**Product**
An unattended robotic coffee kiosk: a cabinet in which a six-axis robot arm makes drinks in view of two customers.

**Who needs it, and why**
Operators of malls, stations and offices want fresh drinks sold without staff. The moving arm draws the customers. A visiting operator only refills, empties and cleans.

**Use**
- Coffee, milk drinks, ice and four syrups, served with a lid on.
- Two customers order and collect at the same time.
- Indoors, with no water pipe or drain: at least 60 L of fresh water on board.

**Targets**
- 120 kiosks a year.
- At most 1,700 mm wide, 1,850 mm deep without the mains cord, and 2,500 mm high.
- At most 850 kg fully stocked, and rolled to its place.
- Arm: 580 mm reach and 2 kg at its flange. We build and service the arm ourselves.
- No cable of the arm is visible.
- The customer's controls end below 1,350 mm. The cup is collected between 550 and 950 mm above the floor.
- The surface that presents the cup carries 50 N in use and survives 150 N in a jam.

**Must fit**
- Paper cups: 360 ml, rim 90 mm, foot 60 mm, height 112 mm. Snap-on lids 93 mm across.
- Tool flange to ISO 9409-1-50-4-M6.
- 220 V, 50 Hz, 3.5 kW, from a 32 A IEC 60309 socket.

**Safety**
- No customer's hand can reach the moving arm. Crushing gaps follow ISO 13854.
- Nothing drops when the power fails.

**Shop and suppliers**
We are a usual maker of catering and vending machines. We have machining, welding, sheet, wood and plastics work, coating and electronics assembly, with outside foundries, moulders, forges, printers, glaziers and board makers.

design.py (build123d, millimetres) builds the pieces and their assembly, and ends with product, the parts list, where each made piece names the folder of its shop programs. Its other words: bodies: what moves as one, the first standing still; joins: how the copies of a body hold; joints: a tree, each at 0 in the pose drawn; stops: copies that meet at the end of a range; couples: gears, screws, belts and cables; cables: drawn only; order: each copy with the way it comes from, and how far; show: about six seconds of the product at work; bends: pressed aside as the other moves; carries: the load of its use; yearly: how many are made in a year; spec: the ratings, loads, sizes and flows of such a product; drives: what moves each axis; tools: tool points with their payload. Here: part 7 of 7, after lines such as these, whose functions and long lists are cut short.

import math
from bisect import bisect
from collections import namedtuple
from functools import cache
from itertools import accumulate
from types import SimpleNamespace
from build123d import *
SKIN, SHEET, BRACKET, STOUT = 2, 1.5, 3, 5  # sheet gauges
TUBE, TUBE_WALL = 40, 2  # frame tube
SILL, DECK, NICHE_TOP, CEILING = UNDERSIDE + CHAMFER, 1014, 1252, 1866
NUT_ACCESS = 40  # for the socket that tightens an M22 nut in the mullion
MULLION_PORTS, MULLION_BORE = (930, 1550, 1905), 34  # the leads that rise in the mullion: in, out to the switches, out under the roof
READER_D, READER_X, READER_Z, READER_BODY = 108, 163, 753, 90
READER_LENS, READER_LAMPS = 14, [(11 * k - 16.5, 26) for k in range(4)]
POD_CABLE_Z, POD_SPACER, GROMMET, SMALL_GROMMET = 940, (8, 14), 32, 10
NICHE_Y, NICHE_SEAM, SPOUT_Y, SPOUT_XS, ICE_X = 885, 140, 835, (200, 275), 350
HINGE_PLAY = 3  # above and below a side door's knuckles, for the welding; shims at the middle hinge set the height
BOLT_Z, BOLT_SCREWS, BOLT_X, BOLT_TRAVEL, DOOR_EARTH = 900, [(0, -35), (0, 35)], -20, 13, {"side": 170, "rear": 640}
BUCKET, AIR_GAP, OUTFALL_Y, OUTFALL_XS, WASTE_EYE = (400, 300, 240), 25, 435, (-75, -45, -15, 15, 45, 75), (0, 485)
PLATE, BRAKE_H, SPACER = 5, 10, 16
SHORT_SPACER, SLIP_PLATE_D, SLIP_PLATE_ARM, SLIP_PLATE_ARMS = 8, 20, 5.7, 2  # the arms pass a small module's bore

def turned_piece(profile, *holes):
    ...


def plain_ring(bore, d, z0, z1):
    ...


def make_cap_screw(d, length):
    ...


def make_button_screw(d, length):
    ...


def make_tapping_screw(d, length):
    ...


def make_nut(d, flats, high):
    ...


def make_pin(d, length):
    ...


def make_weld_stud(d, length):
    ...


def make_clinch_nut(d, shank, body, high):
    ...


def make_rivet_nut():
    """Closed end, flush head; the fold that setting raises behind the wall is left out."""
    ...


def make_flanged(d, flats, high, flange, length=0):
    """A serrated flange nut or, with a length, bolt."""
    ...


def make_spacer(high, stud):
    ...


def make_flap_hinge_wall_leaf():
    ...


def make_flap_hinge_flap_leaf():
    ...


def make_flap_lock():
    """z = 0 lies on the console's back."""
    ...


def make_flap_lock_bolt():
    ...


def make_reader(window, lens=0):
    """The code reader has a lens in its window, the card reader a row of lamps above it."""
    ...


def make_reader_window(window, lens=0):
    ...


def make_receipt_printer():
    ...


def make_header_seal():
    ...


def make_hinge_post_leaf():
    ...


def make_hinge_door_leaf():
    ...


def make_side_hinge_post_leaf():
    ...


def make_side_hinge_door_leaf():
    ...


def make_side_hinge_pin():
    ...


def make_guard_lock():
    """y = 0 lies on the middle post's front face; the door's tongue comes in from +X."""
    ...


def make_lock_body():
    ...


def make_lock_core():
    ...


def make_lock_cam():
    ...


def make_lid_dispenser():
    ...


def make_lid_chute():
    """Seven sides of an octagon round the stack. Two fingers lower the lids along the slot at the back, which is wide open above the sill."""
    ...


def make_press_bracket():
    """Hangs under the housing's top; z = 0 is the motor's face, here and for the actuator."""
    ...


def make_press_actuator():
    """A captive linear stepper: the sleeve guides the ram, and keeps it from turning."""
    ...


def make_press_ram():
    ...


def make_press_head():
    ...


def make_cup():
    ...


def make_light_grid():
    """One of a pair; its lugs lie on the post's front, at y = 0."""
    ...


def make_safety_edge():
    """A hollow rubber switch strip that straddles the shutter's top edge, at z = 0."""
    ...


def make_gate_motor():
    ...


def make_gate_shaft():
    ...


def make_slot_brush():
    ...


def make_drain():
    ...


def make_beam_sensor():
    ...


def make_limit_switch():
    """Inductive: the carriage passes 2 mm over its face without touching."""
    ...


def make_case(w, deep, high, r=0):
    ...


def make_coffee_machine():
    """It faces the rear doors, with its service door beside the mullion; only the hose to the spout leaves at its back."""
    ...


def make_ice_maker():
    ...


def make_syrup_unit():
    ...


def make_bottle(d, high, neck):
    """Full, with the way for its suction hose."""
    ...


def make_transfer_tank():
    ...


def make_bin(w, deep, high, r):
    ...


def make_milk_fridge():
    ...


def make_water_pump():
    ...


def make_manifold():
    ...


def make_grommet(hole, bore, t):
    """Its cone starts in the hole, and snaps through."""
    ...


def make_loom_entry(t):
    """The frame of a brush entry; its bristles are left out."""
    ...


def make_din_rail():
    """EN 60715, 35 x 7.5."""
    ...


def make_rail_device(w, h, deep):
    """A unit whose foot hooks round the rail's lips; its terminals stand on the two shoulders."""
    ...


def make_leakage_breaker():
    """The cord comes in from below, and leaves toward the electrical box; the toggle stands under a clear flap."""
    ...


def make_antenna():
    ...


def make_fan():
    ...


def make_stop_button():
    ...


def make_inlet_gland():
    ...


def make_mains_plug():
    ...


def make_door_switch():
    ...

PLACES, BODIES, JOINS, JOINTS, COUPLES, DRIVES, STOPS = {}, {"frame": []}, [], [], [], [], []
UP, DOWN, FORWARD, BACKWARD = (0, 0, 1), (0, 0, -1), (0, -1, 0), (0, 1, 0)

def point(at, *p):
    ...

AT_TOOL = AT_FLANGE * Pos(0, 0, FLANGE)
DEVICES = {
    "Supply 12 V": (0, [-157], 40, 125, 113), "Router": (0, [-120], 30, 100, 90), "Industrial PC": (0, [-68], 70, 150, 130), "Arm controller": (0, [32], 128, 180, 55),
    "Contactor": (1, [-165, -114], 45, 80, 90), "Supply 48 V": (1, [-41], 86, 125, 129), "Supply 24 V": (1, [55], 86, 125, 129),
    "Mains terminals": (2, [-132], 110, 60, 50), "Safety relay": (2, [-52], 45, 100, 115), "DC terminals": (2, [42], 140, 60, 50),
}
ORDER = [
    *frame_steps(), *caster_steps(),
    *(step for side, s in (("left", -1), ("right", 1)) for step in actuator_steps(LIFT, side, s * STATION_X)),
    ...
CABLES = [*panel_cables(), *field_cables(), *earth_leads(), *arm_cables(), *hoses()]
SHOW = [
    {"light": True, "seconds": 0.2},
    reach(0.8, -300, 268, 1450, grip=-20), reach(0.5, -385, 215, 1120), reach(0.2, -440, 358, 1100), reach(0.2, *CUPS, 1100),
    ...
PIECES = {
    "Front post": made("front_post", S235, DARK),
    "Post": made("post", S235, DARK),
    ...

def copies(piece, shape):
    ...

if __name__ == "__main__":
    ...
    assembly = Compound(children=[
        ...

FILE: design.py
        *copies("Header seal", make_header_seal()),  # Header seal
        *copies("Card reader", make_reader(22)),  # Card reader
        *copies("Card reader window", make_reader_window(22)),  # Card reader window
        *copies("Code reader", make_reader(54, READER_LENS)),  # Code reader
        *copies("Code reader window", make_reader_window(54, READER_LENS)),  # Code reader window
        *copies("Receipt printer", make_receipt_printer()),  # Receipt printer
        *copies("Lid dispenser", make_lid_dispenser()),  # Lid dispenser
        *copies("Lid chute", make_lid_chute()),  # Lid chute
        *copies("Press bracket", make_press_bracket()),  # Press bracket
        *copies("Press actuator", make_press_actuator()),  # Press actuator
        *copies("Press ram", make_press_ram()),  # Press ram
        *copies("Press head", make_press_head()),  # Press head
        *copies("Cup", make_cup()),  # Cup
        *copies("Coffee machine", make_coffee_machine()),  # Coffee machine
        *copies("Ice maker", make_ice_maker()),  # Ice maker
        *copies("Syrup unit", make_syrup_unit()),  # Syrup unit
        *copies("Syrup bottle", make_bottle(80, 290, 28)),  # Syrup bottle
        *copies("Water bottle", make_bottle(270, 490, 55)),  # Water bottle
        *copies("Transfer tank", make_transfer_tank()),  # Transfer tank
        *copies("Waste bucket", make_bin(*BUCKET, 30)),  # Waste bucket
        *copies("Grounds bin", make_bin(220, 300, 640, 20)),  # Grounds bin
        *copies("Milk fridge", make_milk_fridge()),  # Milk fridge
        *copies("Water pump", make_water_pump()),  # Water pump
        *copies("Manifold", make_manifold()),  # Manifold
        *copies("Leak sensor", make_case(50, 30, 12, 4)),  # Leak sensor
        *copies("Drain", make_drain()),  # Drain
        *copies("Hand sensor", make_light_grid()),  # Hand sensor
        *copies("Hand sensor emitter", make_light_grid()),  # Hand sensor emitter
        *copies("Cup sensor", make_beam_sensor()),  # Cup sensor
        *copies("Gate motor", make_gate_motor()),  # Gate motor
        *copies("Gate shaft", make_gate_shaft()),  # Gate shaft
        *copies("Gate switch", make_beam_sensor()),  # Gate switch
        *copies("Gate sensor", make_beam_sensor()),  # Gate sensor
        *copies("Waste sensor", make_beam_sensor()),  # Waste sensor
        *copies("Shutter switch", make_door_switch()),  # Shutter switch
        *copies("Safety edge", make_safety_edge()),  # Safety edge
        *copies("Slot brush", make_slot_brush()),  # Slot brush
        *copies("Limit switch", make_limit_switch()),  # Limit switch
        *copies("Lead screw bush", turned_piece([(4.03, 1), (7.5, 1), (7.5, 0), (5, 0), (5, -STOUT, 0.3), (4.03, -STOUT)])),  # Lead screw bush
        *copies("Grommet", make_grommet(GROMMET, 26, SHEET)),  # Grommet
        *copies("Panel grommet", make_grommet(GROMMET, 26, SKIN)),  # Panel grommet
        *copies("Small grommet", make_grommet(SMALL_GROMMET, 4.5, SHEET)),  # Small grommet
        *copies("Roof grommet", make_grommet(SMALL_GROMMET, 4.5, SKIN)),  # Roof grommet
        *copies("Cord grommet", make_grommet(NUT_ACCESS, 14, TUBE_WALL)),  # Cord grommet
        *copies("Mullion grommet", make_grommet(NUT_ACCESS, MULLION_BORE, TUBE_WALL)),  # Mullion grommet
        *copies("Loom entry", make_loom_entry(SHEET)),  # Loom entry
        *copies("Plate entry", make_loom_entry(SKIN)),  # Plate entry
        *copies("Toothed washer", plain_ring(4.3, 8, 0, 0.5)),  # Toothed washer
        *copies("DIN rail", make_din_rail()),  # DIN rail
        *copies("Leakage breaker", make_leakage_breaker()),  # Leakage breaker
        *copies("Mains terminals", make_rail_device(*DEVICES["Mains terminals"][2:])),  # Mains terminals
        *copies("Safety relay", make_rail_device(*DEVICES["Safety relay"][2:])),  # Safety relay
        *copies("Contactor", make_rail_device(*DEVICES["Contactor"][2:])),  # Contactor
        *copies("DC terminals", make_rail_device(*DEVICES["DC terminals"][2:])),  # DC terminals
        *copies("Supply 48 V", make_rail_device(*DEVICES["Supply 48 V"][2:])),  # Supply 48 V
        *copies("Supply 24 V", make_rail_device(*DEVICES["Supply 24 V"][2:])),  # Supply 24 V
        *copies("Supply 12 V", make_rail_device(*DEVICES["Supply 12 V"][2:])),  # Supply 12 V
        *copies("Industrial PC", make_rail_device(*DEVICES["Industrial PC"][2:])),  # Industrial PC
        *copies("Router", make_rail_device(*DEVICES["Router"][2:])),  # Router
        *copies("Antenna", make_antenna()),  # Antenna
        *copies("Arm controller", make_rail_device(*DEVICES["Arm controller"][2:])),  # Arm controller
        *copies("Earth lug", plain_ring(4.3, 10, 0, 1)),  # Earth lug
        *copies("Fan", make_fan()),  # Fan
        *copies("Stop button", make_stop_button()),  # Stop button
        *copies("Inlet gland", make_inlet_gland()),  # Inlet gland
        *copies("Mains plug", make_mains_plug()),  # Mains plug
        *copies("Door switch", make_door_switch()),  # Door switch
        *copies("Hinge post leaf", make_hinge_post_leaf()),  # Hinge post leaf
        *copies("Hinge door leaf", make_hinge_door_leaf()),  # Hinge door leaf
        *copies("Flap hinge wall leaf", make_flap_hinge_wall_leaf()),  # Flap hinge wall leaf
        *copies("Flap hinge flap leaf", make_flap_hinge_flap_leaf()),  # Flap hinge flap leaf
        *copies("Side hinge post leaf", make_side_hinge_post_leaf()),  # Side hinge post leaf
        *copies("Side hinge door leaf", make_side_hinge_door_leaf()),  # Side hinge door leaf
        *copies("Side hinge pin", make_side_hinge_pin()),  # Side hinge pin
        *copies("Hinge shim", plain_ring(5.2, 8, 0, HINGE_PLAY - 0.1)),  # Hinge shim
        *copies("Guard lock", make_guard_lock()),  # Guard lock
        *copies("Guard lock bolt", make_pin(8, 30 - BOLT_TRAVEL)),  # Guard lock bolt
        *copies("Flap lock", make_flap_lock()),  # Flap lock
        *copies("Flap lock bolt", make_flap_lock_bolt()),  # Flap lock bolt
        *copies("Lock body", make_lock_body()),  # Lock body
        *copies("Lock core", make_lock_core()),  # Lock core
        *copies("Lock cam", make_lock_cam()),  # Lock cam
        *copies("Ring nut M22", make_nut(22, 27, 5)),  # Ring nut M22
        *copies("Ring nut M90", plain_ring(READER_BODY, READER_D - 4, 0, 8)),  # Ring nut M90
        *copies("Spacer", make_spacer(SPACER, 4)),  # Spacer
        *copies("Short spacer", make_spacer(SHORT_SPACER, 6)),  # Short spacer
        *copies("Weld stud M4x10", make_weld_stud(4, 10)),  # Weld stud M4x10
        *copies("Weld stud M6x20", make_weld_stud(6, 20)),  # Weld stud M6x20
        *copies("Clinch nut M2.5", make_clinch_nut(2.5, 4.2, 6.3, 1.5)),  # Clinch nut M2.5
        *copies("Clinch nut M4", make_clinch_nut(4, 5.4, 7.9, 2)),  # Clinch nut M4
        *copies("Clinch nut M6", make_clinch_nut(6, 8.7, 11, 4)),  # Clinch nut M6
        *copies("Rivet nut M4", make_rivet_nut()),  # Rivet nut M4
        *copies("Flange nut M4", make_flanged(4, 7, 4.6, 10)),  # Flange nut M4
        *copies("Flange nut M6", make_flanged(6, 10, 6, 14.2)),  # Flange nut M6
        *copies("Flange bolt M6x60", make_flanged(6, 10, 6.6, 14.2, 60)),  # Flange bolt M6x60
        *copies("Thin nut M12", make_nut(12, 18, 6)),  # Thin nut M12
        *copies("Thin nut M16", make_nut(16, 24, 8)),  # Thin nut M16
        *copies("Dowel 3x8", make_pin(3, 8)),  # Dowel 3x8
        *copies("Dowel 6x14", make_pin(6, 14)),  # Dowel 6x14
        *copies("Button screw M2.5x6", make_button_screw(2.5, 6)),  # Button screw M2.5x6
        *copies("Button screw M4x10", make_button_screw(4, 10)),  # Button screw M4x10
        *copies("Button screw M4x12", make_button_screw(4, 12)),  # Button screw M4x12
        *copies("Button screw M4x20", make_button_screw(4, 20)),  # Button screw M4x20
        *copies("Button screw M4x6", make_button_screw(4, 6)),  # Button screw M4x6
        *copies("Button screw M4x8", make_button_screw(4, 8)),  # Button screw M4x8
        *copies("Screw M2.5x10", make_cap_screw(2.5, 10)),  # Screw M2.5x10
        *copies("Screw M2.5x14", make_cap_screw(2.5, 14)),  # Screw M2.5x14
        *copies("Screw M2.5x20", make_cap_screw(2.5, 20)),  # Screw M2.5x20
        *copies("Screw M2.5x8", make_cap_screw(2.5, 8)),  # Screw M2.5x8
        *copies("Screw M2x12", make_cap_screw(2, 12)),  # Screw M2x12
        *copies("Screw M3x10", make_cap_screw(3, 10)),  # Screw M3x10
        *copies("Screw M3x20", make_cap_screw(3, 20)),  # Screw M3x20
        *copies("Screw M3x30", make_cap_screw(3, 30)),  # Screw M3x30
        *copies("Screw M3x6", make_cap_screw(3, 6)),  # Screw M3x6
        *copies("Screw M3x8", make_cap_screw(3, 8)),  # Screw M3x8
        *copies("Screw M4x14", make_cap_screw(4, 14)),  # Screw M4x14
        *copies("Screw M6x12", make_cap_screw(6, 12)),  # Screw M6x12
        *copies("Screw M6x20", make_cap_screw(6, 20)),  # Screw M6x20
        *copies("Screw M6x30", make_cap_screw(6, 30)),  # Screw M6x30
        *copies("Screw M8x16", make_cap_screw(8, 16)),  # Screw M8x16
        *copies("Tapping screw 4.2x13", make_tapping_screw(4.2, 13)),  # Tapping screw 4.2x13
        *copies("Tapping screw 4.2x9.5", make_tapping_screw(4.2, 9.5)),  # Tapping screw 4.2x9.5
        *copies("Tapping screw 4.8x13", make_tapping_screw(4.8, 13)),  # Tapping screw 4.8x13
    ])

product = {
    "name": "Robotic coffee kiosk",
    "yearly": 120,
    "pieces": PIECES,
    "bodies": BODIES,
    "joins": JOINS,
    "joints": JOINTS,
    "stops": STOPS,
    "couples": COUPLES,
    "drives": DRIVES,
    "bends": [[f"Slot brush-{k + 1}", f"Lift carriage-{k % 2 + 1}"] for k in range(4)],
    "tools": [{"on": "Tool flange-1", "at": point(AT_TOOL, 0, 0, 0), "payload_kg": 2}],  # the arm's rating at its flange; gripper and full cup weigh 1.1 kg
    # 220 V, 16 A: plug, 3 x 4 mm2 cord, gland, 32 A RCBO in its own box, gland, fused terminals; from there 3-core leads to the coffee machine (9 A), ice
    #   maker (3 A), syrup unit, milk fridge, display and the three supplies. The electrical plate, the frame and each door have an earth lead of their own;
    #   fixed sheets are bonded through their screws and serrated nuts, on masked lands.
    # 48 V, 10 A: supply, contactors 1 and 2 in series, arm controller (output limited to 6 A), then one bus (4 x 0.14 mm2 PTFE a pole and a CAN pair, terminated at both
    #   ends) from servo board to servo board through J1 to J6, and on to the gripper's 12 V converter and servo. It enters and leaves a board on 8-way plugs (J1, J2; four
    #   contacts a pole, 12 A), crosses joints J1, J4 and J6 in slip rings (four ways a pole, 8 A; two for each CAN line), and joints J2, J3 and J5 in service loops.
    #   Each servo board drives its stator (6-way plug J3; each lead forks to two contacts, 6 A rms; at peak torque 5.5 A rms a phase in J1 to J3, 2.5 A in J4 to J6)
    #   and its brake (plug J4, 0.13 A), and reads both encoder rings with the heads on its underside.
    # 24 V, 20 A: supply, fused terminals; from there the safety relay, the lights (4.5 A), the four fans (1.2 A), the light grids' emitters and the IO board (J1, 5 A).
    #   That works the two guard locks and the paper flap's lock (J34 to J36, JST PH). The cup separators, lid dispenser and two pumps (J29 to J33, JST XH, 3.2 A), and the lid
    #   press (its own driver, 0.6 A from a fused terminal, run by the PC over RS-485), have no supply but J37's loop through the second poles of contactors 1 and 2.
    #   The board reads the limit, hand, cup, gate, lid, leak, tank and waste sensors, each on
    #   an input of its own (J11 to J28). Three safe outputs of the relay, 2 A each, feed the stepper drivers and their brakes: J2 the shutters (J5, J6; 0.5 A
    #   a phase, which stalls at 65 N) and gates (J7, J8; 0.8 A), J3 the left lift (J9; 1.2 A) and J4 the right one (J10).
    # 12 V, 10 A: supply, fused terminals; from there router, PC, touch screens and printer, 7.5 A in all. The PC reaches the IO board, readers, printer and
    #   touch panels by USB, the arm controller, safety relay and router by Ethernet, the appliances by RS-232, and the screens and display by HDMI.
    #   The router's coax runs up the mullion to the antenna on the roof.
    # The safety relay reads, in two channels: the stop button, the rear doors' switches, the guard locks, the paper flap, and each station's shutter switch,
    #   gate switch and safety edge. The stop button, an open door or the open flap cuts all four outputs: arm, steppers, dispensers and pumps are dead, and
    #   every brake closes. The contactors, whose mirror contacts it checks before each start, stay in only while each station has its gate or its shutter
    #   shut. A lift has power only while its shutter is shut. A pressed safety edge cuts the shutters; after half a second they have power for as long
    #   again, to back off.
    # A shutter rises only after its light grid and cup sensor have been clear for two seconds, and drops again as soon as a beam is broken.
    "cables": CABLES,
    "order": ORDER,
    "show": SHOW,
    "carries": [{"on": [f"Platform-{k}"], "newtons": 50} for k in (1, 2)],
    "spec": {"size": [1500, None, 2229], "grams": 710000, "volts": 220, "watts": 3500,
             "loads": [{"on": f"Platform-{k}", "newtons": 150, "way": DOWN} for k in (1, 2)],  # a lift's peak force in a jam
             "flows": [{"of": "water", "in": [x, SPOUT_Y, NICHE_TOP + 20], "out": [x, SPOUT_Y, NICHE_TOP - 30], "bore": 4} for x in SPOUT_XS]},
}
